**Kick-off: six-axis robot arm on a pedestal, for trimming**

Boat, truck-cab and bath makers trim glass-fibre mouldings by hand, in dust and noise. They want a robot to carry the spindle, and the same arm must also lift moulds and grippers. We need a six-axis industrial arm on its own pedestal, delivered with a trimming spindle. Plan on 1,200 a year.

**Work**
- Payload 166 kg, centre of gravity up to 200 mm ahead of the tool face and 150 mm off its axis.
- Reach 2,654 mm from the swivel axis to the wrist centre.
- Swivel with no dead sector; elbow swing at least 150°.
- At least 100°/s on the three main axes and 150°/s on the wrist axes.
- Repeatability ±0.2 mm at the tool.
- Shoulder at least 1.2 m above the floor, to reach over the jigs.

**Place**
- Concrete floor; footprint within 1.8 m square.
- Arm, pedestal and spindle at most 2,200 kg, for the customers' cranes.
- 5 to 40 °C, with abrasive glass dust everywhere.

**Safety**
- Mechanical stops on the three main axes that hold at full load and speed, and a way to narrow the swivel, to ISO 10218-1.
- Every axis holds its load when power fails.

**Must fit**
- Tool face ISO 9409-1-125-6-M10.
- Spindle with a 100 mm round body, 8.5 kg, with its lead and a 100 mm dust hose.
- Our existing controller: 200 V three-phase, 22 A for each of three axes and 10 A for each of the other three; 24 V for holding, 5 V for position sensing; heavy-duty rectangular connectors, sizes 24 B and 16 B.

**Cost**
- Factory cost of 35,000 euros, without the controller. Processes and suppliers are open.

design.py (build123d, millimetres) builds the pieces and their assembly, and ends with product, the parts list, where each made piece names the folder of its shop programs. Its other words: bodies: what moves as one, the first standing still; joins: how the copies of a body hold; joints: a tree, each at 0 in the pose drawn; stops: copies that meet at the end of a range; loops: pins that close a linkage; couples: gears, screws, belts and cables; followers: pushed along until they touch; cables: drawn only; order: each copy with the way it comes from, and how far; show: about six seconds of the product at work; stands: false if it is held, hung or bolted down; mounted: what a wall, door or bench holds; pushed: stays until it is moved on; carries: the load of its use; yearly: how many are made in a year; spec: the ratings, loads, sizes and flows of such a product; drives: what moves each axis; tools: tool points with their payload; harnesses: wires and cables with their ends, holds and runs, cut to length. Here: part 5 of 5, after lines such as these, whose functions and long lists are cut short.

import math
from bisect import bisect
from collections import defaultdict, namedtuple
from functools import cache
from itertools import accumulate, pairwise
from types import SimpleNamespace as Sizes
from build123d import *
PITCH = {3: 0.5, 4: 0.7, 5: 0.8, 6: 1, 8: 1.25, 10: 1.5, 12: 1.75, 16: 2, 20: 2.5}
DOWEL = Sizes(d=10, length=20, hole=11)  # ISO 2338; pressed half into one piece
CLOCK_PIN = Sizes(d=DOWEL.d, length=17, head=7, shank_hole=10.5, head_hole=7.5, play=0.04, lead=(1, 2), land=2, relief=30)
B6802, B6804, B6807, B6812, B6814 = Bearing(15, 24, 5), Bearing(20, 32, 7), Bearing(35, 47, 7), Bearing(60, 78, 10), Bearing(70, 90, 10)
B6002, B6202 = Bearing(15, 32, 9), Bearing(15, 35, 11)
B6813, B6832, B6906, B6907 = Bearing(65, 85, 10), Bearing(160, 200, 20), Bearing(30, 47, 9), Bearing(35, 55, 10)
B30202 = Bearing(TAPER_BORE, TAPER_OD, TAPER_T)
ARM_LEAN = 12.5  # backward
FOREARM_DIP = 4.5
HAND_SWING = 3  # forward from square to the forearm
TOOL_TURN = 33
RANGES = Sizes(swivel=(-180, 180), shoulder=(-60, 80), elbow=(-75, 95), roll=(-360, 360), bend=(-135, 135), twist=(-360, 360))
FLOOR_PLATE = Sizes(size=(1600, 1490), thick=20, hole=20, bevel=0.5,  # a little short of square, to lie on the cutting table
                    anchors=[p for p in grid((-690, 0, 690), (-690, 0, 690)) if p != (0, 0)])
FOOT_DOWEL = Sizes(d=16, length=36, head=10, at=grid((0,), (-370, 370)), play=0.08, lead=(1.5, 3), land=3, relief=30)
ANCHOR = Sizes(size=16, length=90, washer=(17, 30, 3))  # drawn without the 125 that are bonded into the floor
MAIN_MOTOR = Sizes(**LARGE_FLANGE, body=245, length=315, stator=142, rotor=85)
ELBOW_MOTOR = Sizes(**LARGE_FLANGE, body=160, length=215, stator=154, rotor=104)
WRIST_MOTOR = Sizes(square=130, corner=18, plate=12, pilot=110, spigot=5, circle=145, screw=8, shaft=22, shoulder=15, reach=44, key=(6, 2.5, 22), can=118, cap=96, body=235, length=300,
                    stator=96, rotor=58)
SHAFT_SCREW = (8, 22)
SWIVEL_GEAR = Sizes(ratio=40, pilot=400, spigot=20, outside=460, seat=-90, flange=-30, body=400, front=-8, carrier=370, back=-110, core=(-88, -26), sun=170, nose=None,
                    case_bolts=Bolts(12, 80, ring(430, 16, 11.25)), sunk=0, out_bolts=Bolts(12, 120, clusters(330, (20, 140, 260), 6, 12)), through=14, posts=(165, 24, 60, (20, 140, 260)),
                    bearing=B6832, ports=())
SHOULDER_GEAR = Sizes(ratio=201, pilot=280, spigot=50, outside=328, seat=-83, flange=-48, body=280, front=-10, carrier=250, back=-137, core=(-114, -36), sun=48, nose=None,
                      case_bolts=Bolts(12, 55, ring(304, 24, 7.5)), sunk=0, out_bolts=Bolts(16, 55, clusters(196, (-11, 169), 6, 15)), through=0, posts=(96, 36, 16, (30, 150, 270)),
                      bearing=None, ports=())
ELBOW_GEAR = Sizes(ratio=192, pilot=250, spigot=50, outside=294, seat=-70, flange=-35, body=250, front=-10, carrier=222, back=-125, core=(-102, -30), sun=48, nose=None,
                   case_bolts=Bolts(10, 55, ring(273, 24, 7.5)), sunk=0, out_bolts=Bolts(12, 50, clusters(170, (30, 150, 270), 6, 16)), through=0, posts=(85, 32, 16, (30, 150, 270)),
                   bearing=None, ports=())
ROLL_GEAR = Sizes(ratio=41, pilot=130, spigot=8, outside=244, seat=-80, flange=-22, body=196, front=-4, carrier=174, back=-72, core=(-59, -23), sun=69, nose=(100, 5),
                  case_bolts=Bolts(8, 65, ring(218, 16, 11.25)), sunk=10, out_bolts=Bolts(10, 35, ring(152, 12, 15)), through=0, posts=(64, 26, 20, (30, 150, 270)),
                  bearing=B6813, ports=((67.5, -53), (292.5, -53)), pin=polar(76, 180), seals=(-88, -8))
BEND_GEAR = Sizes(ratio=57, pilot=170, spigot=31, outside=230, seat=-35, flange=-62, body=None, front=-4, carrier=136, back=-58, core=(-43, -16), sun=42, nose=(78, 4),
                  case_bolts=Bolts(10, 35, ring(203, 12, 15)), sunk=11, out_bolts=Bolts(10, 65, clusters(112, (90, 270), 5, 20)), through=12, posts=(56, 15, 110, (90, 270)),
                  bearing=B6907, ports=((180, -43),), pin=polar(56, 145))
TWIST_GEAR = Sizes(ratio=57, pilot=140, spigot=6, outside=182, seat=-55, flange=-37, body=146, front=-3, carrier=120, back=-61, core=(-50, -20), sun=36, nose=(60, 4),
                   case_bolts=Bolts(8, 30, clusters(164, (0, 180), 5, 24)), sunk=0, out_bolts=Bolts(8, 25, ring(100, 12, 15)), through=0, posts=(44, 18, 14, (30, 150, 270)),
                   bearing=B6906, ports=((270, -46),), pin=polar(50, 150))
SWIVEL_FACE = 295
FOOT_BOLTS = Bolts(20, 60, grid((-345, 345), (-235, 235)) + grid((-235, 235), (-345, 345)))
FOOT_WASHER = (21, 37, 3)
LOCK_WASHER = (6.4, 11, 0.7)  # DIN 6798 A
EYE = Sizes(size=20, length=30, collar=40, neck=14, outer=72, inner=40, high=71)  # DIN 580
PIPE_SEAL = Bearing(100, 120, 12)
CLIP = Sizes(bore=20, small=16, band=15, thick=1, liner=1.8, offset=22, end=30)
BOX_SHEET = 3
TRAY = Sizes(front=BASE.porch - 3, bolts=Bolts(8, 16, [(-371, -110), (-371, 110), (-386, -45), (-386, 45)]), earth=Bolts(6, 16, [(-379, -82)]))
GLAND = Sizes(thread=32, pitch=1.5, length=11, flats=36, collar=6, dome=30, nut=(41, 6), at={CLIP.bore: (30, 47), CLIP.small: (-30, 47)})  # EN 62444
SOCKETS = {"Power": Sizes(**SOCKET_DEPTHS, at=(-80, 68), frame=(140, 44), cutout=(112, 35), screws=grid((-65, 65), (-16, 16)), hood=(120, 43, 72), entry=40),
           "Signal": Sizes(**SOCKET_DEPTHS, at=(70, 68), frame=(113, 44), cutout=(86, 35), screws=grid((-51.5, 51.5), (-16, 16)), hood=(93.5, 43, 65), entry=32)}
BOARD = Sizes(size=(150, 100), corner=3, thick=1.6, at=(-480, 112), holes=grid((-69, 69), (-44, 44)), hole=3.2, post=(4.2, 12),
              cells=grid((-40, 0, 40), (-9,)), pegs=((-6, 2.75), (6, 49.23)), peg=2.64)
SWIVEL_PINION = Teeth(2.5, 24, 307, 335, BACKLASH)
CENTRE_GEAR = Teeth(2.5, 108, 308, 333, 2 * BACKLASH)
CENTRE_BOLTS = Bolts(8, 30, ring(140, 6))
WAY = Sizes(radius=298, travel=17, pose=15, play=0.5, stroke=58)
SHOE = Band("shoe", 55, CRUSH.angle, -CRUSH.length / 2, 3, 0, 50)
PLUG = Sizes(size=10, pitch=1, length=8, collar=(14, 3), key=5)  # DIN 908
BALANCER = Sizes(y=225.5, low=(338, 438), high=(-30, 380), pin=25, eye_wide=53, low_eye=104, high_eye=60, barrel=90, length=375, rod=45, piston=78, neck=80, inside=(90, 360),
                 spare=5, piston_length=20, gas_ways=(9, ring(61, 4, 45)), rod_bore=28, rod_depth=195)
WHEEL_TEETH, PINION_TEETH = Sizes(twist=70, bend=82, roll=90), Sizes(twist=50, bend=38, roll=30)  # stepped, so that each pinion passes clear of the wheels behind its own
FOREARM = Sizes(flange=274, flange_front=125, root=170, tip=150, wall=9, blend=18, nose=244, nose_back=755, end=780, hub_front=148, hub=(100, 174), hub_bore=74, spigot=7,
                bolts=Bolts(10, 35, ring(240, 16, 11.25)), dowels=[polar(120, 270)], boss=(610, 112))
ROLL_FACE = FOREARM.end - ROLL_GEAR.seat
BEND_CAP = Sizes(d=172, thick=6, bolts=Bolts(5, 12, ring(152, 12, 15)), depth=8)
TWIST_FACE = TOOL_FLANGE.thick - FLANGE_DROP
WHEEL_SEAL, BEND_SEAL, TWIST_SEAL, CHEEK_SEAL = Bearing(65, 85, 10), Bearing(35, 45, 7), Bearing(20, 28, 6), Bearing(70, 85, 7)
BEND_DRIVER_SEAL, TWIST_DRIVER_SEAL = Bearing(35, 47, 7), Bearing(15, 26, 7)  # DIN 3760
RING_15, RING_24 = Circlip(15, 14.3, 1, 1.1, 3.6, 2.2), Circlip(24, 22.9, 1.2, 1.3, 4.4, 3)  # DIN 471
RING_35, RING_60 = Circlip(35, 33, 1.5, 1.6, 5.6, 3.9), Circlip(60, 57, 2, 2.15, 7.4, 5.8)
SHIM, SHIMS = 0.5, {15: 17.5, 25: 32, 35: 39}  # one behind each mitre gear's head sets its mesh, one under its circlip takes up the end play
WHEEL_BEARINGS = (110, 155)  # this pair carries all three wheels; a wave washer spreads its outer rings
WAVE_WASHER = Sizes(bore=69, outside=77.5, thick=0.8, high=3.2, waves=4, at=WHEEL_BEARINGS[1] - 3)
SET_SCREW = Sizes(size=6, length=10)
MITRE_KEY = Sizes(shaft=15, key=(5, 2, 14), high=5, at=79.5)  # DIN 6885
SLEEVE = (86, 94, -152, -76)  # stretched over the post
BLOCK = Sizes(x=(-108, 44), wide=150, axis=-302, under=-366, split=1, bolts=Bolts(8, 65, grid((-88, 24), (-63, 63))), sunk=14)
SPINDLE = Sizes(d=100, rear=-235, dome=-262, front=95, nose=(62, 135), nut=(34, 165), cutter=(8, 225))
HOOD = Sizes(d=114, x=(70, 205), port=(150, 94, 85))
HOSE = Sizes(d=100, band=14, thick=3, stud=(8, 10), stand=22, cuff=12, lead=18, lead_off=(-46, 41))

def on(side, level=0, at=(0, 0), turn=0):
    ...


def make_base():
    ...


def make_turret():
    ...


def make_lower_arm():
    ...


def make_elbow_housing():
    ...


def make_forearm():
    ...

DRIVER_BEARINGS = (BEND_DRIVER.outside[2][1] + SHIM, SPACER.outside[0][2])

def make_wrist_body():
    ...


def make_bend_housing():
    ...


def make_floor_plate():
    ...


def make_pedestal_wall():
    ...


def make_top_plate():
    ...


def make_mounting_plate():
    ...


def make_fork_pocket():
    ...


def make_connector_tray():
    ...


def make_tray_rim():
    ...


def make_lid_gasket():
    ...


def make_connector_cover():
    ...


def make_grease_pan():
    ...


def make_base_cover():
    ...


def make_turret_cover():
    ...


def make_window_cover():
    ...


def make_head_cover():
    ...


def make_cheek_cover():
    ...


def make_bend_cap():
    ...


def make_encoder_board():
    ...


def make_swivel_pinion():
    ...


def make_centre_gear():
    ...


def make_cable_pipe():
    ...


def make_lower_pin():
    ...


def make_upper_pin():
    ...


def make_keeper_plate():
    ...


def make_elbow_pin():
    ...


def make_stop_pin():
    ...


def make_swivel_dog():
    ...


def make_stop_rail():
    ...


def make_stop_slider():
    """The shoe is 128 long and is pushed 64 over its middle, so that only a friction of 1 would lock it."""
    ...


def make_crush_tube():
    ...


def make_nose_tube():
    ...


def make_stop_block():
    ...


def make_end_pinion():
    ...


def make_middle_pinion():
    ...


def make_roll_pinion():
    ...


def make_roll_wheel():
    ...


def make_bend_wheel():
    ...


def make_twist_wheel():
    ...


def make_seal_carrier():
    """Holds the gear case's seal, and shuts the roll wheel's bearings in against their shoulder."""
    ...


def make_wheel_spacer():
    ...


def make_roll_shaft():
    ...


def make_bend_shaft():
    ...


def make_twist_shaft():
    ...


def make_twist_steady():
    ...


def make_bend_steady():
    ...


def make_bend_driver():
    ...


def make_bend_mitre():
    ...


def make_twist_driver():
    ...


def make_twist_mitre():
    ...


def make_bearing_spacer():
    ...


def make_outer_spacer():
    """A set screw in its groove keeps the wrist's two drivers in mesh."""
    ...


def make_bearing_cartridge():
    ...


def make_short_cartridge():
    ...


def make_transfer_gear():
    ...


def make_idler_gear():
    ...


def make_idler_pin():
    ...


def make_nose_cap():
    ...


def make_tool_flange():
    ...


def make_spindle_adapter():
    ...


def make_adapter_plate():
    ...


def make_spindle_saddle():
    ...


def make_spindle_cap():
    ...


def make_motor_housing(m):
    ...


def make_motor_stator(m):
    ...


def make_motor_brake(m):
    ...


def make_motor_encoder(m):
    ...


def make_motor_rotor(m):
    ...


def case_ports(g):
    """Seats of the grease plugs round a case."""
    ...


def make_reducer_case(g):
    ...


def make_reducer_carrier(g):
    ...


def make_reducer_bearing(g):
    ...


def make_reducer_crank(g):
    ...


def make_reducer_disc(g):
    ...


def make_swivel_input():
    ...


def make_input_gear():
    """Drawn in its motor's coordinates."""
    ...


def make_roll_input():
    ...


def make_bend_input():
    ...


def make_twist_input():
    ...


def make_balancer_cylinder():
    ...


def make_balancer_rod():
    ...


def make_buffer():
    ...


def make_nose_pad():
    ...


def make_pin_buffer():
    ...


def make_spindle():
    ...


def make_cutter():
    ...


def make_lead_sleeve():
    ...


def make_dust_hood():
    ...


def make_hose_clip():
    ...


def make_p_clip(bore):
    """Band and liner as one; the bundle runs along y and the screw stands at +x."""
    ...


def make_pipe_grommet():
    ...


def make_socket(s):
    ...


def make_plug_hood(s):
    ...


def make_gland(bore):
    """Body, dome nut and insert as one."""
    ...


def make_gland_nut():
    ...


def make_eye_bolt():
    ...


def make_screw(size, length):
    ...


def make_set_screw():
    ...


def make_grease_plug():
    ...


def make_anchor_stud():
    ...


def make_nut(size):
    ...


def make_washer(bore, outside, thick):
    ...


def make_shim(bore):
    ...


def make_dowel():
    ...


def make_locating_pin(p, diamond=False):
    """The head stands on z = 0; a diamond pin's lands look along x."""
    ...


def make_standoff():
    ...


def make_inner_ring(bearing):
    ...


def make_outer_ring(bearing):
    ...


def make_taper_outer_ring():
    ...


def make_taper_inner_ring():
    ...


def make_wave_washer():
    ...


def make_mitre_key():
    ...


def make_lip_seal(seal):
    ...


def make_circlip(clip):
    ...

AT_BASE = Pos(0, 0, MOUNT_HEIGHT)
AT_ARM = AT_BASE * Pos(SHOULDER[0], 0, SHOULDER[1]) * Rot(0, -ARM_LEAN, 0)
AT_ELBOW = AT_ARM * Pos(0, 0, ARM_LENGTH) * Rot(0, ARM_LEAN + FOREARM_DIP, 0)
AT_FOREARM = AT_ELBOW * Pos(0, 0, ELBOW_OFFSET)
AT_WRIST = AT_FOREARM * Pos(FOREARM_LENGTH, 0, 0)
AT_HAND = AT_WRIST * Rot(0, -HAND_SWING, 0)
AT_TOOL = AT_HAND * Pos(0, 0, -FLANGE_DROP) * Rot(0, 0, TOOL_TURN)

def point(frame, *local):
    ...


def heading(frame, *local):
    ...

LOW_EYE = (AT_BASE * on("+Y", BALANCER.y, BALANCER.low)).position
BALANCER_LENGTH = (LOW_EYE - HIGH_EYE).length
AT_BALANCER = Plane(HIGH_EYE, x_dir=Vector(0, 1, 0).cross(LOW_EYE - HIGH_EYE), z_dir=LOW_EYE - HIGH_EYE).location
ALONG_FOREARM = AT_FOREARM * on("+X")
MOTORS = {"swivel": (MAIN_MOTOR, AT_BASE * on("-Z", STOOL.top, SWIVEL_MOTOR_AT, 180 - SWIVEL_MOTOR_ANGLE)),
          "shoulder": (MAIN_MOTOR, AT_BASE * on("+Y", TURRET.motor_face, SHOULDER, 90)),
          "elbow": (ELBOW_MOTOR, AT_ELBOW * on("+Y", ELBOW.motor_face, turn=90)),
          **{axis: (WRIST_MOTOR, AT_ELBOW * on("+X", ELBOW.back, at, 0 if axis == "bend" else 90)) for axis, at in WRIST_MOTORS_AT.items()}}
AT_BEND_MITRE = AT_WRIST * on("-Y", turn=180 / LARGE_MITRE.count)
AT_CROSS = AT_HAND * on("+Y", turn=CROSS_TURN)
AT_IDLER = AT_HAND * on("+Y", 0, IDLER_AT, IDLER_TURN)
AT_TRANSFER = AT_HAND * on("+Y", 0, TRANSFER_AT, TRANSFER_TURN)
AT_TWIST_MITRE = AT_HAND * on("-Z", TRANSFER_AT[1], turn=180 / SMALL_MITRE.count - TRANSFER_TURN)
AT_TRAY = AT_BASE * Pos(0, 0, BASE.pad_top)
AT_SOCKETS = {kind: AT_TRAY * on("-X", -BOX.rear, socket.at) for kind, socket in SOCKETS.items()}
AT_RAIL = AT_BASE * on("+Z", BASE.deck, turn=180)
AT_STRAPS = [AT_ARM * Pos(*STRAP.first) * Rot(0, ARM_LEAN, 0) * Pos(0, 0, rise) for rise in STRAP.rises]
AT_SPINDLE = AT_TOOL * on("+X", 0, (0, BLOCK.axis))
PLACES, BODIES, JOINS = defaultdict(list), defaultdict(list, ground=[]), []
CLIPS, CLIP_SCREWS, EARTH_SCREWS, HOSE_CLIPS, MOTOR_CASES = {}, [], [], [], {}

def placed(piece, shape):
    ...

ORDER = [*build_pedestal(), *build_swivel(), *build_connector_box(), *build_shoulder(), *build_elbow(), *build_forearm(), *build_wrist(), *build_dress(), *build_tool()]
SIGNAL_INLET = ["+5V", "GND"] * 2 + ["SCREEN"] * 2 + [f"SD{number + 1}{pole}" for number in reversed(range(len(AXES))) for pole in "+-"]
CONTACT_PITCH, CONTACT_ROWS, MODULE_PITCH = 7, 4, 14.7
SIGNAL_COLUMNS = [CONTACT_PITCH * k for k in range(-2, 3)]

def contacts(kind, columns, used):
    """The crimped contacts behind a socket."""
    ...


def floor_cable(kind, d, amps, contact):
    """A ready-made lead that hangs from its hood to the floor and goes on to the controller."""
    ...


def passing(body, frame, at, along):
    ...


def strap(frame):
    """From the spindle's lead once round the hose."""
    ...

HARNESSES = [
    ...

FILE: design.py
    {"name": "Signal lead", "after": CLIP_SCREWS[-1],
     "ends": {"inlet": contacts("Signal", SIGNAL_COLUMNS, [divmod(k, CONTACT_ROWS) for k in range(len(SIGNAL_INLET))]), "board": {"board": "Encoder board-1", "ref": "J1"}},
     "runs": [{"via": ["inlet", 90, "board"], "cover": "twisted"}],
     "wires": [[net, f"inlet.{pin}", f"board.{pin}", "0.25 mm2 " + {"+5V": "red", "GND": "black", "SCREEN": "grey"}.get(net, ("white", "blue")[pin % 2]), 0.3 if pin <= 4 else 0.02]
               for pin, net in enumerate(SIGNAL_INLET, 1)]},
    {"name": "Earth lead", "after": CLIP_SCREWS[-1],
     "ends": {"inlet": {"on": "Power socket-1", "by": "ferrule", "at": point(AT_SOCKETS["Power"], -3.4 * MODULE_PITCH, CONTACT_PITCH, -SOCKETS["Power"].tail), "out": [1, 0, 0]},
              "stud": {"on": EARTH_SCREWS[0], "by": "ring M6", "at": point(AT_TRAY, *TRAY.earth.at[0], BOX_SHEET), "out": [-1, 0, 0], "row": [0, 0, 1]}},
     "runs": [["inlet", 220, point(AT_TRAY, -500, -125, 25), "stud"]],
     "wires": [["PE", "inlet.1", "stud.1", "4 mm2 green-yellow flex 600 V"]]},
    floor_cable("Power", 24, 22, contact=40),
    floor_cable("Signal", 14, 0.6, contact=10)]

# The trimming cell's own dress pack: the corrugated dust hose and, strapped to it, the spindle's lead
HOSE_RISE = [passing("ground", Pos(), (-700, 830, 50), (1, 0, 0.15)), passing("ground", Pos(), (90, 800, 290), (0, -0.1, 1)),
             passing("ground", AT_BASE, (-350, 600, 110), (0, -0.1, 1)), passing("turret", AT_BASE, (100, 545, 480), (0.6, -0.1, 1)), *HOSE_CLIPS[:2],
             *[passing("lower arm", frame, (0, 0, 0), (0, 0, 1)) for frame in AT_STRAPS[::2]]]

HOSES = [{"d": HOSE.d, "finish": "#a9a0c4 plastic",
          "through": [*HOSE_RISE, passing("forearm", AT_FOREARM, (125, 285, 230), (1, -0.8, 0.1)), HOSE_CLIPS[2],
                      passing("wrist", AT_WRIST, (-60, 320, -170), (0.5, 0.1, -1)),
                      passing("flange", AT_SPINDLE, (0, HOOD.port[2] - HOSE.cuff, HOOD.port[0]), (0, -1, 0))]},
         {"d": HOSE.lead, "finish": "black rubber",
          "through": [*[[body, [x + HOSE.lead_off[0], y + HOSE.lead_off[1], z], way] for body, (x, y, z), way in HOSE_RISE],
                      passing("forearm", AT_FOREARM, (-25, 330, 170), (0.1, -0.8, 1)), passing("forearm", AT_FOREARM, (110, 80, 205), (1, -0.7, -0.35)),
                      passing("forearm", AT_FOREARM, (330, 40, 120), (1, 0, -0.25)), passing("forearm", AT_FOREARM, (FOREARM.boss[0], 100, 85), (1, 0.5, -0.1)),
                      passing("wrist", AT_WRIST, (-110, 335, 15), (1, 0.4, -0.4)), passing("wrist", AT_WRIST, (55, 335, -200), (0.2, -0.2, -1)),
                      passing("flange", AT_TOOL, (145, 40, -378), (0.3, -1, 0)), passing("flange", AT_TOOL, (205, -38, -368), (1, -1, 0.8)),
                      passing("flange", AT_TOOL, (225, -60, -250), (0, 0, 1)),
                      passing("flange", AT_TOOL, (105, -60, -42), (-1, 0, 0)), passing("flange", AT_TOOL, (27, -50, SLEEVE[3] - 30), (0, 0, -1)),
                      passing("flange", AT_TOOL, (68, -46, -207), (0.15, 0.2, -1)), passing("flange", AT_SPINDLE, (0, SPINDLE.d / 2, BLOCK.x[1] + 13), (0, -1, 0))]},
         *map(strap, AT_STRAPS)]

if __name__ == "__main__":
    assembly = Compound(children=[
        *placed("Floor plate", make_floor_plate()),  # Floor plate
        *placed("Pedestal wall", make_pedestal_wall()),  # Pedestal wall
        *placed("Top plate", make_top_plate()),  # Top plate
        *placed("Mounting plate", make_mounting_plate()),  # Mounting plate
        *placed("Foot dowel", make_locating_pin(FOOT_DOWEL)),  # Foot dowel
        *placed("Diamond pin", make_locating_pin(FOOT_DOWEL, diamond=True)),  # Diamond pin
        *placed("Anchor stud", make_anchor_stud()),  # Anchor stud
        *placed("Anchor washer", make_washer(*ANCHOR.washer)),  # Anchor washer
        *placed("Anchor nut", make_nut(ANCHOR.size)),  # Anchor nut
        *placed("Base", make_base()),  # Base
        *placed("Swivel reducer case", make_reducer_case(SWIVEL_GEAR)),  # Swivel reducer case
        *placed("Swivel reducer carrier", make_reducer_carrier(SWIVEL_GEAR)),  # Swivel reducer carrier
        *placed("Swivel main bearing", make_reducer_bearing(SWIVEL_GEAR)),  # Swivel main bearing
        *placed("Swivel reducer crank", make_reducer_crank(SWIVEL_GEAR)),  # Swivel reducer crank
        *placed("Swivel cycloid disc", make_reducer_disc(SWIVEL_GEAR)),  # Swivel cycloid disc
        *placed("Swivel input gear", make_swivel_input()),  # Swivel input gear
        *placed("Swivel input inner ring", make_inner_ring(SWIVEL_GEAR.bearing)),  # Swivel input inner ring
        *placed("Swivel input outer ring", make_outer_ring(SWIVEL_GEAR.bearing)),  # Swivel input outer ring
        *placed("Centre gear", make_centre_gear()),  # Centre gear
        *placed("Turret", make_turret()),  # Turret
        *placed("Swivel dog", make_swivel_dog()),  # Swivel dog
        *placed("Stop rail", make_stop_rail()),  # Stop rail
        *placed("Stop slider", make_stop_slider()),  # Stop slider
        *placed("Crush tube", make_crush_tube()),  # Crush tube
        *placed("Pin buffer", make_pin_buffer()),  # Pin buffer
        *placed("Grease pan", make_grease_pan()),  # Grease pan
        *placed("Pipe seal", make_lip_seal(PIPE_SEAL)),  # Pipe seal
        *placed("Grease plug", make_grease_plug()),  # Grease plug
        *placed("Cable pipe", make_cable_pipe()),  # Cable pipe
        *placed("Pipe grommet", make_pipe_grommet()),  # Pipe grommet
        *placed("Eye bolt", make_eye_bolt()),  # Eye bolt
        *placed("Foot washer", make_washer(*FOOT_WASHER)),  # Foot washer
        *placed("Base cover", make_base_cover()),  # Base cover
        *placed("Fork pocket", make_fork_pocket()),  # Fork pocket
        *placed("Harness clip 20", make_p_clip(CLIP.bore)),  # Harness clip 20
        *placed("Harness clip 16", make_p_clip(CLIP.small)),  # Harness clip 16
        *placed("Main motor housing", make_motor_housing(MAIN_MOTOR)),  # Main motor housing
        *placed("Main motor stator", make_motor_stator(MAIN_MOTOR)),  # Main motor stator
        *placed("Main motor brake", make_motor_brake(MAIN_MOTOR)),  # Main motor brake
        *placed("Main motor encoder", make_motor_encoder(MAIN_MOTOR)),  # Main motor encoder
        *placed("Main motor rotor", make_motor_rotor(MAIN_MOTOR)),  # Main motor rotor
        *placed("Swivel pinion", make_swivel_pinion()),  # Swivel pinion
        *placed("Set screw", make_set_screw()),  # Set screw
        *placed("Turret cover", make_turret_cover()),  # Turret cover
        *placed("Connector tray", make_connector_tray()),  # Connector tray
        *placed("Tray rim", make_tray_rim()),  # Tray rim
        *placed("Lid gasket", make_lid_gasket()),  # Lid gasket
        *placed("Cable gland 20", make_gland(CLIP.bore)),  # Cable gland 20
        *placed("Cable gland 16", make_gland(CLIP.small)),  # Cable gland 16
        *placed("Gland nut", make_gland_nut()),  # Gland nut
        *placed("Standoff", make_standoff()),  # Standoff
        *placed("Encoder board", make_encoder_board()),  # Encoder board
        *placed("Power socket", make_socket(SOCKETS["Power"])),  # Power socket
        *placed("Signal socket", make_socket(SOCKETS["Signal"])),  # Signal socket
        *placed("Socket nut", make_nut(4)),  # Socket nut
        *placed("Lock washer", make_washer(*LOCK_WASHER)),  # Lock washer
        *placed("Shoulder reducer case", make_reducer_case(SHOULDER_GEAR)),  # Shoulder reducer case
        *placed("Shoulder reducer carrier", make_reducer_carrier(SHOULDER_GEAR)),  # Shoulder reducer carrier
        *placed("Shoulder main bearing", make_reducer_bearing(SHOULDER_GEAR)),  # Shoulder main bearing
        *placed("Shoulder reducer crank", make_reducer_crank(SHOULDER_GEAR)),  # Shoulder reducer crank
        *placed("Shoulder cycloid disc", make_reducer_disc(SHOULDER_GEAR)),  # Shoulder cycloid disc
        *placed("Stop block", make_stop_block()),  # Stop block
        *placed("Buffer", make_buffer()),  # Buffer
        *placed("Nose tube", make_nose_tube()),  # Nose tube
        *placed("Nose pad", make_nose_pad()),  # Nose pad
        *placed("Lower arm", make_lower_arm()),  # Lower arm
        *placed("Balancer cylinder", make_balancer_cylinder()),  # Balancer cylinder
        *placed("Balancer rod", make_balancer_rod()),  # Balancer rod
        *placed("Upper pin", make_upper_pin()),  # Upper pin
        *placed("Keeper plate", make_keeper_plate()),  # Keeper plate
        *placed("Stop pin", make_stop_pin()),  # Stop pin
        *placed("Elbow pin", make_elbow_pin()),  # Elbow pin
        *placed("Lower pin", make_lower_pin()),  # Lower pin
        *placed("Shoulder input gear", make_input_gear()),  # Shoulder input gear
        *placed("Window cover", make_window_cover()),  # Window cover
        *placed("Elbow housing", make_elbow_housing()),  # Elbow housing
        *placed("Elbow reducer case", make_reducer_case(ELBOW_GEAR)),  # Elbow reducer case
        *placed("Elbow reducer carrier", make_reducer_carrier(ELBOW_GEAR)),  # Elbow reducer carrier
        *placed("Elbow main bearing", make_reducer_bearing(ELBOW_GEAR)),  # Elbow main bearing
        *placed("Elbow reducer crank", make_reducer_crank(ELBOW_GEAR)),  # Elbow reducer crank
        *placed("Elbow cycloid disc", make_reducer_disc(ELBOW_GEAR)),  # Elbow cycloid disc
        *placed("Head cover", make_head_cover()),  # Head cover
        *placed("Elbow motor housing", make_motor_housing(ELBOW_MOTOR)),  # Elbow motor housing
        *placed("Elbow motor stator", make_motor_stator(ELBOW_MOTOR)),  # Elbow motor stator
        *placed("Elbow motor brake", make_motor_brake(ELBOW_MOTOR)),  # Elbow motor brake
        *placed("Elbow motor encoder", make_motor_encoder(ELBOW_MOTOR)),  # Elbow motor encoder
        *placed("Elbow motor rotor", make_motor_rotor(ELBOW_MOTOR)),  # Elbow motor rotor
        *placed("Elbow input gear", make_input_gear()),  # Elbow input gear
        *placed("Forearm", make_forearm()),  # Forearm
        *placed("Roll wheel", make_roll_wheel()),  # Roll wheel
        *placed("Seal carrier", make_seal_carrier()),  # Seal carrier
        *placed("Wheel seal", make_lip_seal(WHEEL_SEAL)),  # Wheel seal
        *placed("Bearing 6812 inner ring", make_inner_ring(B6812)),  # Bearing 6812 inner ring
        *placed("Bearing 6812 outer ring", make_outer_ring(B6812)),  # Bearing 6812 outer ring
        *placed("Wave washer", make_wave_washer()),  # Wave washer
        *placed("Wheel spacer", make_wheel_spacer()),  # Wheel spacer
        *placed("Circlip 60", make_circlip(RING_60)),  # Circlip 60
        *placed("Bearing 6807 inner ring", make_inner_ring(B6807)),  # Bearing 6807 inner ring
        *placed("Bearing 6807 outer ring", make_outer_ring(B6807)),  # Bearing 6807 outer ring
        *placed("Bend wheel", make_bend_wheel()),  # Bend wheel
        *placed("Bend wheel seal", make_lip_seal(BEND_SEAL)),  # Bend wheel seal
        *placed("Twist wheel seal", make_lip_seal(TWIST_SEAL)),  # Twist wheel seal
        *placed("Circlip 35", make_circlip(RING_35)),  # Circlip 35
        *placed("Bearing 6804 inner ring", make_inner_ring(B6804)),  # Bearing 6804 inner ring
        *placed("Bearing 6804 outer ring", make_outer_ring(B6804)),  # Bearing 6804 outer ring
        *placed("Bearing 6802 inner ring", make_inner_ring(B6802)),  # Bearing 6802 inner ring
        *placed("Bearing 6802 outer ring", make_outer_ring(B6802)),  # Bearing 6802 outer ring
        *placed("Twist wheel", make_twist_wheel()),  # Twist wheel
        *placed("Circlip 15", make_circlip(RING_15)),  # Circlip 15
        *placed("Twist shaft", make_twist_shaft()),  # Twist shaft
        *placed("Twist steady", make_twist_steady()),  # Twist steady
        *placed("Bend shaft", make_bend_shaft()),  # Bend shaft
        *placed("Roll shaft", make_roll_shaft()),  # Roll shaft
        *placed("Roll reducer case", make_reducer_case(ROLL_GEAR)),  # Roll reducer case
        *placed("Roll reducer carrier", make_reducer_carrier(ROLL_GEAR)),  # Roll reducer carrier
        *placed("Roll main bearing", make_reducer_bearing(ROLL_GEAR)),  # Roll main bearing
        *placed("Roll reducer crank", make_reducer_crank(ROLL_GEAR)),  # Roll reducer crank
        *placed("Roll cycloid disc", make_reducer_disc(ROLL_GEAR)),  # Roll cycloid disc
        *placed("Roll input gear", make_roll_input()),  # Roll input gear
        *placed("Roll input inner ring", make_inner_ring(ROLL_GEAR.bearing)),  # Roll input inner ring
        *placed("Roll input outer ring", make_outer_ring(ROLL_GEAR.bearing)),  # Roll input outer ring
        *placed("Roll input seal", make_lip_seal(WHEEL_SEAL)),  # Roll input seal
        *placed("Bend steady", make_bend_steady()),  # Bend steady
        *placed("Wrist motor housing", make_motor_housing(WRIST_MOTOR)),  # Wrist motor housing
        *placed("Wrist motor stator", make_motor_stator(WRIST_MOTOR)),  # Wrist motor stator
        *placed("Wrist motor brake", make_motor_brake(WRIST_MOTOR)),  # Wrist motor brake
        *placed("Wrist motor encoder", make_motor_encoder(WRIST_MOTOR)),  # Wrist motor encoder
        *placed("Wrist motor rotor", make_motor_rotor(WRIST_MOTOR)),  # Wrist motor rotor
        *placed("End pinion", make_end_pinion()),  # End pinion
        *placed("Middle pinion", make_middle_pinion()),  # Middle pinion
        *placed("Roll pinion", make_roll_pinion()),  # Roll pinion
        *placed("Wrist body", make_wrist_body()),  # Wrist body
        *placed("Bend driver", make_bend_driver()),  # Bend driver
        *placed("Shim 15", make_shim(15)),  # Shim 15
        *placed("Shim 25", make_shim(25)),  # Shim 25
        *placed("Shim 35", make_shim(35)),  # Shim 35
        *placed("Bend driver seal", make_lip_seal(BEND_DRIVER_SEAL)),  # Bend driver seal
        *placed("Twist driver seal", make_lip_seal(TWIST_DRIVER_SEAL)),  # Twist driver seal
        *placed("Bearing 6907 inner ring", make_inner_ring(B6907)),  # Bearing 6907 inner ring
        *placed("Bearing 6907 outer ring", make_outer_ring(B6907)),  # Bearing 6907 outer ring
        *placed("Bearing spacer", make_bearing_spacer()),  # Bearing spacer
        *placed("Outer spacer", make_outer_spacer()),  # Outer spacer
        *placed("Bearing 6202 inner ring", make_inner_ring(B6202)),  # Bearing 6202 inner ring
        *placed("Bearing 6202 outer ring", make_outer_ring(B6202)),  # Bearing 6202 outer ring
        *placed("Twist driver", make_twist_driver()),  # Twist driver
        *placed("Nose cap", make_nose_cap()),  # Nose cap
        *placed("Bend housing", make_bend_housing()),  # Bend housing
        *placed("Cheek seal", make_lip_seal(CHEEK_SEAL)),  # Cheek seal
        *placed("Bearing 6814 inner ring", make_inner_ring(B6814)),  # Bearing 6814 inner ring
        *placed("Bearing 6814 outer ring", make_outer_ring(B6814)),  # Bearing 6814 outer ring
        *placed("Bearing cartridge", make_bearing_cartridge()),  # Bearing cartridge
        *placed("Short cartridge", make_short_cartridge()),  # Short cartridge
        *placed("Bearing 30202 inner ring", make_taper_inner_ring()),  # Bearing 30202 inner ring
        *placed("Bearing 30202 outer ring", make_taper_outer_ring()),  # Bearing 30202 outer ring
        *placed("Twist mitre", make_twist_mitre()),  # Twist mitre
        *placed("Mitre key", make_mitre_key()),  # Mitre key
        *placed("Transfer gear", make_transfer_gear()),  # Transfer gear
        *placed("Idler pin", make_idler_pin()),  # Idler pin
        *placed("Idler gear", make_idler_gear()),  # Idler gear
        *placed("Bearing 6002 inner ring", make_inner_ring(B6002)),  # Bearing 6002 inner ring
        *placed("Bearing 6002 outer ring", make_outer_ring(B6002)),  # Bearing 6002 outer ring
        *placed("Cheek cover", make_cheek_cover()),  # Cheek cover
        *placed("Bend reducer case", make_reducer_case(BEND_GEAR)),  # Bend reducer case
        *placed("Bend reducer carrier", make_reducer_carrier(BEND_GEAR)),  # Bend reducer carrier
        *placed("Bend main bearing", make_reducer_bearing(BEND_GEAR)),  # Bend main bearing
        *placed("Bend reducer crank", make_reducer_crank(BEND_GEAR)),  # Bend reducer crank
        *placed("Bend cycloid disc", make_reducer_disc(BEND_GEAR)),  # Bend cycloid disc
        *placed("Bend input gear", make_bend_input()),  # Bend input gear
        *placed("Bend input inner ring", make_inner_ring(BEND_GEAR.bearing)),  # Bend input inner ring
        *placed("Bend input outer ring", make_outer_ring(BEND_GEAR.bearing)),  # Bend input outer ring
        *placed("Bend mitre", make_bend_mitre()),  # Bend mitre
        *placed("Circlip 24", make_circlip(RING_24)),  # Circlip 24
        *placed("Bend cap", make_bend_cap()),  # Bend cap
        *placed("Twist reducer case", make_reducer_case(TWIST_GEAR)),  # Twist reducer case
        *placed("Twist reducer carrier", make_reducer_carrier(TWIST_GEAR)),  # Twist reducer carrier
        *placed("Twist main bearing", make_reducer_bearing(TWIST_GEAR)),  # Twist main bearing
        *placed("Twist reducer crank", make_reducer_crank(TWIST_GEAR)),  # Twist reducer crank
        *placed("Twist cycloid disc", make_reducer_disc(TWIST_GEAR)),  # Twist cycloid disc
        *placed("Twist input gear", make_twist_input()),  # Twist input gear
        *placed("Twist input inner ring", make_inner_ring(TWIST_GEAR.bearing)),  # Twist input inner ring
        *placed("Twist input outer ring", make_outer_ring(TWIST_GEAR.bearing)),  # Twist input outer ring
        *placed("Tool flange", make_tool_flange()),  # Tool flange
        *placed("Connector cover", make_connector_cover()),  # Connector cover
        *placed("Power plug", make_plug_hood(SOCKETS["Power"])),  # Power plug
        *placed("Signal plug", make_plug_hood(SOCKETS["Signal"])),  # Signal plug
        *placed("Hose clip", make_hose_clip()),  # Hose clip
        *placed("Dowel", make_dowel()),  # Dowel
        *placed("Wrist diamond pin", make_locating_pin(CLOCK_PIN, diamond=True)),  # Wrist diamond pin
        *placed("Spindle adapter", make_spindle_adapter()),  # Spindle adapter
        *placed("Adapter plate", make_adapter_plate()),  # Adapter plate
        *placed("Lead sleeve", make_lead_sleeve()),  # Lead sleeve
        *placed("Spindle saddle", make_spindle_saddle()),  # Spindle saddle
        *placed("Spindle", make_spindle()),  # Spindle
        *placed("Spindle cap", make_spindle_cap()),  # Spindle cap
        *placed("Cutter", make_cutter()),  # Cutter
        *placed("Dust hood", make_dust_hood()),  # Dust hood
        *placed("Screw M3x8", make_screw(3, 8)),  # Screw M3x8
        *placed("Screw M4x12", make_screw(4, 12)),  # Screw M4x12
        *placed("Screw M5x12", make_screw(5, 12)),  # Screw M5x12
        *placed("Screw M5x16", make_screw(5, 16)),  # Screw M5x16
        *placed("Screw M5x25", make_screw(5, 25)),  # Screw M5x25
        *placed("Screw M6x12", make_screw(6, 12)),  # Screw M6x12
        *placed("Screw M6x16", make_screw(6, 16)),  # Screw M6x16
        *placed("Screw M8x16", make_screw(8, 16)),  # Screw M8x16
        *placed("Screw M8x25", make_screw(8, 25)),  # Screw M8x25
        *placed("Screw M8x30", make_screw(8, 30)),  # Screw M8x30
        *placed("Screw M8x40", make_screw(8, 40)),  # Screw M8x40
        *placed("Screw M8x65", make_screw(8, 65)),  # Screw M8x65
        *placed("Screw M10x35", make_screw(10, 35)),  # Screw M10x35
        *placed("Screw M10x40", make_screw(10, 40)),  # Screw M10x40
        *placed("Screw M10x55", make_screw(10, 55)),  # Screw M10x55
        *placed("Screw M10x65", make_screw(10, 65)),  # Screw M10x65
        *placed("Screw M12x35", make_screw(12, 35)),  # Screw M12x35
        *placed("Screw M12x50", make_screw(12, 50)),  # Screw M12x50
        *placed("Screw M12x55", make_screw(12, 55)),  # Screw M12x55
        *placed("Screw M12x80", make_screw(12, 80)),  # Screw M12x80
        *placed("Screw M12x120", make_screw(12, 120)),  # Screw M12x120
        *placed("Screw M16x55", make_screw(16, 55)),  # Screw M16x55
        *placed("Screw M16x70", make_screw(16, 70)),  # Screw M16x70
        *placed("Screw M20x45", make_screw(20, 45)),  # Screw M20x45
        *placed("Screw M20x60", make_screw(20, 60)),  # Screw M20x60
    ])

# ---------------------------------------------------------------- the product

CREAM, BLACK, CHARCOAL = "#ddd6b4 paint", "#17171a paint", "#2b2c2e paint"
IRON, CAST_ALUMINIUM, ALUMINIUM = "ductile iron", "aluminium A356", "aluminium 6061-T6"
PLATE_STEEL, SHEET_STEEL, GEAR_STEEL, SHAFT_STEEL = "mild steel S235", "steel DC01", "case-hardening steel 16MnCr5", "alloy steel 42CrMo4"
MADE = {(PLATE_STEEL, CHARCOAL): ("Floor plate", "Pedestal wall", "Top plate", "Mounting plate"),
        (IRON, CREAM): ("Base", "Turret", "Lower arm", "Stop rail"),
        (CAST_ALUMINIUM, CREAM): ("Elbow housing", "Forearm", "Wrist body", "Bend housing"),
        (SHEET_STEEL, CREAM): ("Fork pocket", "Connector cover", "Connector tray", "Head cover", "Base cover"),
        (SHEET_STEEL, BLACK): ("Turret cover", "Window cover"),
        (PLATE_STEEL, CREAM): ("Cheek cover", "Bend cap", "Stop block", "Tray rim"),
        (ALUMINIUM, CREAM): ("Nose cap",),
        (ALUMINIUM, "aluminium"): ("Grease pan", "Spindle adapter", "Adapter plate", "Spindle saddle", "Spindle cap"),
        (GEAR_STEEL, "steel"): ("Bend driver", "Bend mitre", "Twist driver", "Twist mitre", "Transfer gear", "Idler gear"),
        (SHAFT_STEEL, "steel"): ("Centre gear", "Swivel pinion", "End pinion", "Middle pinion", "Roll pinion", "Roll wheel", "Bend wheel", "Twist wheel",
                                 "Roll shaft", "Bend shaft", "Twist shaft", "Idler pin"),
        (SHAFT_STEEL, "blackened steel"): ("Lower pin", "Upper pin", "Stop pin", "Tool flange"),
        (SHAFT_STEEL, CHARCOAL): ("Stop slider",),
        ("steel C45", "blackened steel"): ("Swivel dog",),
        (PLATE_STEEL, "blackened steel"): ("Keeper plate", "Crush tube", "Nose tube", "Elbow pin"),
        ("steel C45", "steel"): ("Cable pipe", "Bearing cartridge", "Short cartridge", "Bearing spacer", "Outer spacer", "Wheel spacer", "Seal carrier"),
        ("rubber NBR", "black rubber"): ("Lid gasket",),
        ("acetal (POM)", "white plastic"): ("Twist steady", "Bend steady"),
        ("FR4", "green plastic"): ("Encoder board",)}
BEARINGS = {6002: B6002, 6202: B6202, 6802: B6802, 6804: B6804, 6807: B6807, 6812: B6812, 6814: B6814, 6907: B6907, 30202: B30202}
SEALS = {"Pipe seal": (PIPE_SEAL, "NBR"), "Wheel seal": (WHEEL_SEAL, "FKM"), "Bend wheel seal": (BEND_SEAL, "FKM"), "Twist wheel seal": (TWIST_SEAL, "FKM"), "Cheek seal": (CHEEK_SEAL, "NBR"),
         "Bend driver seal": (BEND_DRIVER_SEAL, "FKM"), "Twist driver seal": (TWIST_DRIVER_SEAL, "FKM")}
REDUCERS = {"Swivel": (SWIVEL_GEAR, 4000), "Shoulder": (SHOULDER_GEAR, 4900), "Elbow": (ELBOW_GEAR, 3700), "Roll": (ROLL_GEAR, 1000), "Bend": (BEND_GEAR, 1000), "Twist": (TWIST_GEAR, 500)}
SERVOS = {"Main": (MAIN_MOTOR, 5, 23.9), "Elbow": (ELBOW_MOTOR, 4.5, 21.5), "Wrist": (WRIST_MOTOR, 2.2, 10.5)}  # kW and N m at 2000 rpm


def bought(name, material, finish, **more):
    return {"bought": name, "material": material, "finish": finish, **more}


def thread(size, mouth, end, at=(0, 0), male=False, pitch=None):
    return {"male": male, "d": size, "pitch": pitch or PITCH[size], "from": [*at, mouth], "to": [*at, end]}


def tapped(bolts, mouth, end):
    return [thread(bolts.size, mouth, end, at) for at in bolts.at]


def piece_list():
    pieces = {name: {"folder": name.lower().replace(" ", "_"), "material": material, "finish": finish} for (material, finish), names in MADE.items() for name in names}
    for name, (g, rated) in REDUCERS.items():
        fitted = ", input on two ball bearings" * bool(g.bearing) + " between two lip seals" * (g is ROLL_GEAR)
        unit = f"cycloidal reducer {g.outside} mm, {g.ratio}:1, {rated} N m, with main bearings and output seal{fitted}"
        parts = ("reducer carrier", "main bearing", "reducer crank", "cycloid disc", "input gear") + ("input inner ring", "input outer ring") * bool(g.bearing)
        pieces |= {f"{name} {part}": bought(unit, "bearing steel", "steel") for part in parts}
        ports = [{"male": False, "d": PLUG.size, "pitch": PLUG.pitch, "from": point(seat), "to": point(seat, 0, 0, -PLUG.length - 3)} for seat in case_ports(g)]
        pieces[f"{name} reducer case"] = bought(unit, IRON, CREAM, **({"threads": ports} if ports else {}))
        if g is ROLL_GEAR:
            pieces["Roll input seal"] = bought(unit, "rubber FKM", "black rubber")
        if not g.through:
            pieces[f"{name} reducer carrier"]["threads"] = tapped(g.out_bolts, 0, g.core[1] + 3)
    pieces["Bend reducer case"]["threads"] += tapped(BEND_CAP.bolts, BEND_GEAR.flange, BEND_GEAR.flange + BEND_CAP.depth)
    pieces["Swivel input gear"]["threads"] = tapped(CENTRE_BOLTS, CENTRE_GEAR.start - SWIVEL_FACE, CENTRE_GEAR.start - SWIVEL_FACE - 18)
    for name, (m, power, torque) in SERVOS.items():
        unit = f"AC servo motor {m.square} flange, 200 V, {power} kW, {torque} N m, 4000 rpm, with shaft oil seal, 24 V brake and absolute encoder"
        pieces |= {f"{name} motor housing": bought(unit, "aluminium", BLACK), f"{name} motor stator": bought(unit, "electrical steel", "copper"),
                   f"{name} motor brake": bought(unit, "steel", "zinc steel"), f"{name} motor encoder": bought(unit, "aluminium", "black plastic"),
                   f"{name} motor rotor": bought(unit, "steel", "steel", threads=[thread(SHAFT_SCREW[0], m.reach, m.reach - SHAFT_SCREW[1])])}
    for number, b in BEARINGS.items():
        sizes = f"{number}, {b.bore} x {b.outside} x {b.width}"
        unit = f"taper roller bearing {sizes}" if b is B30202 else f"BEARING {number}" if b.bore <= 25 else f"sealed ball bearing {sizes}"
        pieces |= {f"Bearing {number} {part}": bought(unit, "bearing steel", "ground steel") for part in ("inner ring", "outer ring")}
    pieces |= {name: bought(f"rotary shaft seal {s.bore} x {s.outside} x {s.width}, type A, {rubber.lower()}", f"rubber {rubber}", "black rubber")
               for name, (s, rubber) in SEALS.items()}
    pieces |= {f"Circlip {c.shaft}": bought(f"shaft circlip DIN 471 {c.shaft} x {c.thick}, groove {c.groove} x {c.slot}", "spring steel", "blackened spring steel", flexible=True)
               for c in (RING_15, RING_24, RING_35, RING_60)}
    pieces |= {f"Shim {bore}": bought(f"shim ring {bore} x {outside}, chosen from 0.3 to 0.7 in steps of 0.05", "spring steel", "steel") for bore, outside in SHIMS.items()}
    pieces |= {name: {"bought": name.replace("Screw", "ISO4762"), "finish": "blackened steel"} for name in PLACES if name.startswith("Screw")}
    pieces |= {f"Harness clip {bore}": bought(f"cushioned loop clamp for a {bore} mm harness, M6", "zinc steel", "zinc steel", grams=18) for bore in (CLIP.bore, CLIP.small)}
    for kind, rating, grams in (("Power", "24 B, modular: three 4-pole modules 830 V 40 A, three 8-pole modules 400 V 16 A", (330, 450)), ("Signal", "16 B, 40-pole insert D, 250 V 10 A", (220, 330))):
        unit = f"heavy-duty connector {rating}, with flange gasket, IP65"
        pieces |= {f"{kind} {part}": bought(unit, "aluminium", BLACK, grams=mass) for part, mass in zip(("socket", "plug"), grams)}
    pieces |= {f"Cable gland {bore}": bought(f"cable gland M32 x 1.5 with multi-hole insert for a {bore} mm harness, IP65", "nylon PA6", "black plastic",
                                             threads=[thread(GLAND.thread, 0, -GLAND.length, male=True, pitch=GLAND.pitch)]) for bore in GLAND.at}
    pieces["Gland nut"] = bought("gland lock nut M32 x 1.5", "nylon PA6", "black plastic", threads=[thread(GLAND.thread, 0, GLAND.nut[1], pitch=GLAND.pitch)])
    spindle = "trimming spindle 100 mm, 220 V 3 kW, 24000 rpm, ER20, with carbide burr"
    balancer = "nitrogen gas spring balancer with bushed eyes, 1310 cm3, 19.8 MPa, 31.5 kN extended, 38 kN at 141 of its 190 stroke"  # pinned in empty and then charged
    return pieces | {
        "Balancer cylinder": bought(balancer, "steel", BLACK),
        "Balancer rod": bought(balancer, "steel", BLACK),
        "Buffer": bought("polyurethane stop buffer 70 x 60 x 84, with bonded steel bush", "polyurethane", "#c8742a plastic", grams=400),
        "Nose pad": bought("cellular polyurethane buffer 56 x 60 x 40, bore 34", "polyurethane foam", "#d9d2b0 plastic"),
        "Pin buffer": bought("polyurethane buffer tube 72 x 39 x 42, 92 Shore A", "polyurethane rubber", "black rubber"),
        "Spindle": bought(spindle, "aluminium", BLACK, grams=8500),
        "Cutter": bought(spindle, "steel", "steel"),
        "Dust hood": bought("clip-on dust hood for a 100 mm spindle", "PP", "black plastic"),
        "Lead sleeve": bought("rubber sleeve 86 x 4", "rubber", "black rubber"),
        "Pipe grommet": bought("rubber cable grommet for a 90 mm bore", "rubber NBR", "black rubber"),
        "Hose clip": bought("pipe clip 100 mm with M8 stud", "steel", "blackened steel", threads=[thread(HOSE.stud[0], 0, -HOSE.stud[1], male=True)]),
        "Eye bolt": bought("eye bolt DIN580 M20, 1200 kg, steel C15E", "forged steel C15E", "blackened steel", grams=419, threads=[thread(EYE.size, 0, -EYE.length, male=True)]),
        "Grease plug": bought("screw plug DIN908 M10x1, steel, hexagon socket 5", PLATE_STEEL, "zinc steel", threads=[thread(PLUG.size, 0, -PLUG.length, male=True, pitch=PLUG.pitch)]),
        "Anchor stud": {"bought": f"ROD M{ANCHOR.size}x{ANCHOR.length}", "hosted": True},
        "Anchor washer": {"bought": f"ISO7089 M{ANCHOR.size}"},
        "Anchor nut": {"bought": f"ISO4032 M{ANCHOR.size}"},
        "Socket nut": {"bought": "ISO4032 M4"},
        "Foot washer": {"bought": f"ISO7089 M{FOOT_BOLTS.size}", "finish": "blackened steel"},
        "Lock washer": bought("serrated lock washer DIN 6798 A 6.4, for the earth lug", "spring steel", "zinc steel"),
        "Wave washer": bought(f"wave spring washer for bearing 6812, {WAVE_WASHER.outside} x {WAVE_WASHER.bore} x {WAVE_WASHER.thick}, 150 N", "spring steel", "blackened spring steel", flexible=True),
        "Mitre key": bought(f"parallel key DIN6885 A {MITRE_KEY.key[0]} x {MITRE_KEY.high} x {MITRE_KEY.key[2]}, steel C45", "steel C45", "steel"),
        "Set screw": {"bought": f"ISO4026 M{SET_SCREW.size}x{SET_SCREW.length}"},
        "Dowel": {"bought": f"ISO2338 {DOWEL.d}x{DOWEL.length}"},
        "Foot dowel": bought(f"round locating pin {FOOT_DOWEL.d} x {FOOT_DOWEL.length}, hardened, shank p6, tapered head d9", "steel", "ground steel"),
        "Diamond pin": bought(f"diamond locating pin {FOOT_DOWEL.d} x {FOOT_DOWEL.length}, hardened, shank p6, tapered head d9", "steel", "ground steel"),
        "Wrist diamond pin": bought(f"diamond locating pin {CLOCK_PIN.d} x {CLOCK_PIN.length}, hardened, shank p6, tapered head e8", "steel", "ground steel"),
        "Standoff": {"bought": f"STANDOFF M3x{BOARD.post[1]}"}}


def hinge(name, carrier, body, frame, limits=None, pose=0):
    joint = {"name": name, "type": "hinge", "on": carrier, "moves": body, "at": point(frame), "axis": heading(frame)}
    return joint | ({"range": [limit - pose for limit in limits]} if limits else {})


def geared(follows, drive, ratio, follower, driver, unit=False):
    return {"follows": follows, "drive": drive, "ratio": ratio, "between": [follower, driver]} | ({"unit": True} if unit else {})


def drive(joint, kind, number, rated, peak, speed, **more):
    return {"joint": joint, "by": [f"{kind} motor stator-{number}", f"{kind} motor rotor-{number}"], "rated": rated, "peak": peak, "speed": speed, "brake": True, **more}


BALANCER_TRAVEL = (BALANCER.length + BALANCER.low_eye / 2 - BALANCER_LENGTH, BALANCER.spare)

product = {
    "name": "Six-axis industrial robot arm, 166 kg, on a pedestal with trimming spindle",
    "yearly": 1200,
    "pieces": piece_list(),
    "bodies": dict(BODIES),
    # Reducer, link and stop screws are class 12.9, tightened to 37 N m (M8), 73 (M10), 128 (M12) and 318 (M16), and to two thirds of that in aluminium.
    # The ten screws of the bend reducer's carrier take the full 73 N m: their heads bear on steel, and they reach 19 into the wrist body.
    # Screws and nuts are set in medium thread locker; plugs, screws into grease rooms and those rooms' fixed faces in liquid gasket. Neither is drawn
    "joins": JOINS,

    "joints": [
        hinge("swivel", "ground", "turret", AT_BASE * on("+Z", SWIVEL_FACE), RANGES.swivel),
        hinge("shoulder", "turret", "lower arm", AT_ARM * on("+Y"), RANGES.shoulder, -ARM_LEAN),
        hinge("elbow", "lower arm", "forearm", AT_ELBOW * on("-Y"), RANGES.elbow, -ARM_LEAN - FOREARM_DIP),
        hinge("roll", "forearm", "wrist", AT_FOREARM * on("+X", ROLL_FACE), RANGES.roll),
        hinge("bend", "wrist", "hand", AT_WRIST * on("+Y"), RANGES.bend, 90 - HAND_SWING),
        hinge("twist", "hand", "flange", AT_HAND * on("-Z", TWIST_FACE), RANGES.twist, -TOOL_TURN),
        *[hinge(f"{axis} rotor", "turret" if sizes is MAIN_MOTOR else "forearm", f"{axis} rotor", frame) for axis, (sizes, frame) in MOTORS.items()],
        hinge("centre gear", "turret", "centre gear", AT_BASE * on("+Z", SWIVEL_FACE)),
        hinge("roll shaft", "forearm", "roll shaft", ALONG_FOREARM * Pos(0, 0, WHEEL_BEARINGS[0])),
        hinge("bend shaft", "wrist", "bend shaft", AT_WRIST * on("+X", -DRIVER_BEARINGS[0])),
        hinge("twist shaft", "wrist", "twist shaft", AT_WRIST * on("+X", -DRIVER_BEARINGS[0])),
        hinge("bend input", "wrist", "bend input", AT_BEND_MITRE),
        hinge("cross shaft", "wrist", "cross shaft", AT_CROSS),
        hinge("idler", "hand", "idler", AT_IDLER),
        hinge("transfer shaft", "hand", "transfer shaft", AT_TRANSFER),
        hinge("twist input", "hand", "twist input", AT_TWIST_MITRE),
        hinge("swivel stop", "ground", "swivel stop", AT_RAIL * Pos(0, 0, SHOE.floor / 2), (-WAY.travel, WAY.travel), WAY.pose),
        hinge("balancer swing", "lower arm", "balancer", AT_ARM * on("+Y", BALANCER.y, BALANCER.high)),
        {"name": "balancer stroke", "type": "slide", "on": "balancer", "moves": "balancer rod", "at": point(AT_BALANCER, 0, 0, BALANCER.length), "axis": heading(AT_BALANCER), "range": BALANCER_TRAVEL}],
    "stops": [{"joint": "balancer stroke", "at": end, "between": ["Balancer rod-1", "Balancer cylinder-1"]} for end in BALANCER_TRAVEL]
    + [{"joint": "swivel stop", "at": way * WAY.travel - WAY.pose, "between": [f"Crush tube-{number}", "Stop rail-1"]} for number, way in enumerate((-1, 1), 1)],
    "followers": [{"joint": "swivel stop", "between": ["Pin buffer-1", "Swivel dog-1"], "pushed": True}],
    "loops": [{"between": ["balancer rod", "turret"], "at": list(LOW_EYE), "axis": [0, 1, 0]}],
    "couples": [
        geared("centre gear", "swivel", SWIVEL_GEAR.ratio, "Swivel input gear-1", "Swivel reducer carrier-1", unit=True),
        geared("swivel rotor", "centre gear", CENTRE_GEAR.count / SWIVEL_PINION.count, "Swivel pinion-1", "Centre gear-1"),
        geared("shoulder rotor", "shoulder", SHOULDER_GEAR.ratio, "Shoulder input gear-1", "Shoulder reducer carrier-1", unit=True),
        geared("elbow rotor", "elbow", ELBOW_GEAR.ratio, "Elbow input gear-1", "Elbow reducer carrier-1", unit=True),
        geared("roll shaft", "roll", ROLL_GEAR.ratio, "Roll input gear-1", "Roll reducer carrier-1", unit=True),
        geared("roll rotor", "roll shaft", -WHEEL_TEETH.roll / PINION_TEETH.roll, "Roll pinion-1", "Roll wheel-1"),
        # The wrist is a differential: the bend motor also turns with roll, the twist motor with roll and bend. Each couple gives its own axis' share only
        geared("bend input", "bend", BEND_GEAR.ratio, "Bend input gear-1", "Bend reducer case-1", unit=True),
        geared("bend shaft", "bend input", 1, "Bend driver-1", "Bend mitre-1"),
        geared("bend rotor", "bend shaft", -WHEEL_TEETH.bend / PINION_TEETH.bend, "Middle pinion-1", "Bend wheel-1"),
        geared("twist input", "twist", TWIST_GEAR.ratio, "Twist input gear-1", "Twist reducer carrier-1", unit=True),
        geared("transfer shaft", "twist input", -1, "Twist mitre-2", "Twist mitre-3"),
        geared("idler", "transfer shaft", -1, "Idler gear-1", "Transfer gear-2"),
        geared("cross shaft", "idler", -1, "Transfer gear-1", "Idler gear-1"),
        geared("twist shaft", "cross shaft", 1, "Twist driver-1", "Twist mitre-1"),
        geared("twist rotor", "twist shaft", -WHEEL_TEETH.twist / PINION_TEETH.twist, "End pinion-1", "Twist wheel-1")],
    # Weight and payload (the spindle is part of it) ask up to 8630 N m of the shoulder at +80 and 7920 at -60; the balancer takes 7050 (38 kN on a lever of 186) and 4810 (34.5 kN on 139).
    # Over the whole range it leaves the drive at most 3790 with the payload at the flange and 3940 with the spindle alone; with the payload 344 further out, 3880 reaching out and 4280 folded back.
    "drives": [drive("swivel", "Main", 1, 3500, 9000, 125), drive("shoulder", "Main", 2, 4000, 12000, 115), drive("elbow", "Elbow", 1, 3500, 9200, 121),
               drive("roll", "Wrist", 1, 951, 2400, 180), drive("bend", "Wrist", 2, 951, 2400, 173, **{"with": "roll"}), drive("twist", "Wrist", 3, 490, 1200, 260, **{"with": "bend"})],
    "tools": [{"on": "Tool flange-1", "at": point(AT_TOOL), "payload_kg": 166}],
    "carries": [{"on": ["Tool flange-1"], "newtons": 1630}],
    # The controller stands in a cabinet of its own; its two-channel stop circuit drops the drives' contactor and the brake rail.
    # It holds the mains breaker, a current limit in each amplifier, and the fuses of the 24 V and 5 V rails.
    # 200 V three-phase, one amplifier an axis, by the power socket: axes 1 to 3, 22 A (66 A peak) on 4 mm2; axes 4 to 6, 10 A (30 A peak) on 1.5 mm2.
    # 24 V, 6 A, one brake output an axis, by the power socket: 1 A on 0.5 mm2, in each motor's M23 plug with its phases and earth.
    # 5 V, 0.6 A and six data pairs, by the signal socket and the encoder board: a screened cable to each encoder's M12 plug.
    # Each screen's drain wire ends on the board's screen track, which two standoffs bond to the earthed tray and two contacts to the signal cable's screen.
    # The motor wires are PTFE: 4 mm2 bears 30.7 A and 1.5 mm2 16.7 A, less a fifth among the turret's six phases and three tenths among the arm's twelve.
    # 3.6 V, under 1 mA, from three lithium cells on that board: keeps the counts of two encoders each. Its lamp shows the fitter that 5 V is on before a cell is drawn.
    # Harness Turret reaches axes 1 and 2, harness Arm axes 3 to 6. The earth lead bonds the base, and through its eight foot screws the pedestal.
    "harnesses": HARNESSES,
    "cables": HOSES,
    "order": ORDER,
    "show": [{"move": {"swivel": -30, "shoulder": 50, "elbow": 8, "bend": -40, "twist": 33}, "seconds": 1.5},
             {"move": {"swivel": 0, "shoulder": 72, "elbow": 40, "roll": 35, "bend": -30, "twist": -40}, "seconds": 1.5},
             {"move": {"swivel": 40, "shoulder": 45, "elbow": -8, "roll": -35, "bend": -55, "twist": 70}, "seconds": 1.8},
             {"move": {"swivel": 0, "shoulder": 0, "elbow": 0, "roll": 0, "bend": 0, "twist": 0}, "seconds": 1.5}],
    "stands": False,
    "mounted": ["Floor plate-1", *[f"Anchor stud-{k + 1}" for k in range(len(FLOOR_PLATE.anchors))]],
    "spec": {"grams": 960_000 + 785_000 + 20_000, "volts": 200, "mates": [["Tool flange-1", "PCD 125"]]},  # the arm, with estimates for the pedestal and the spindle
}
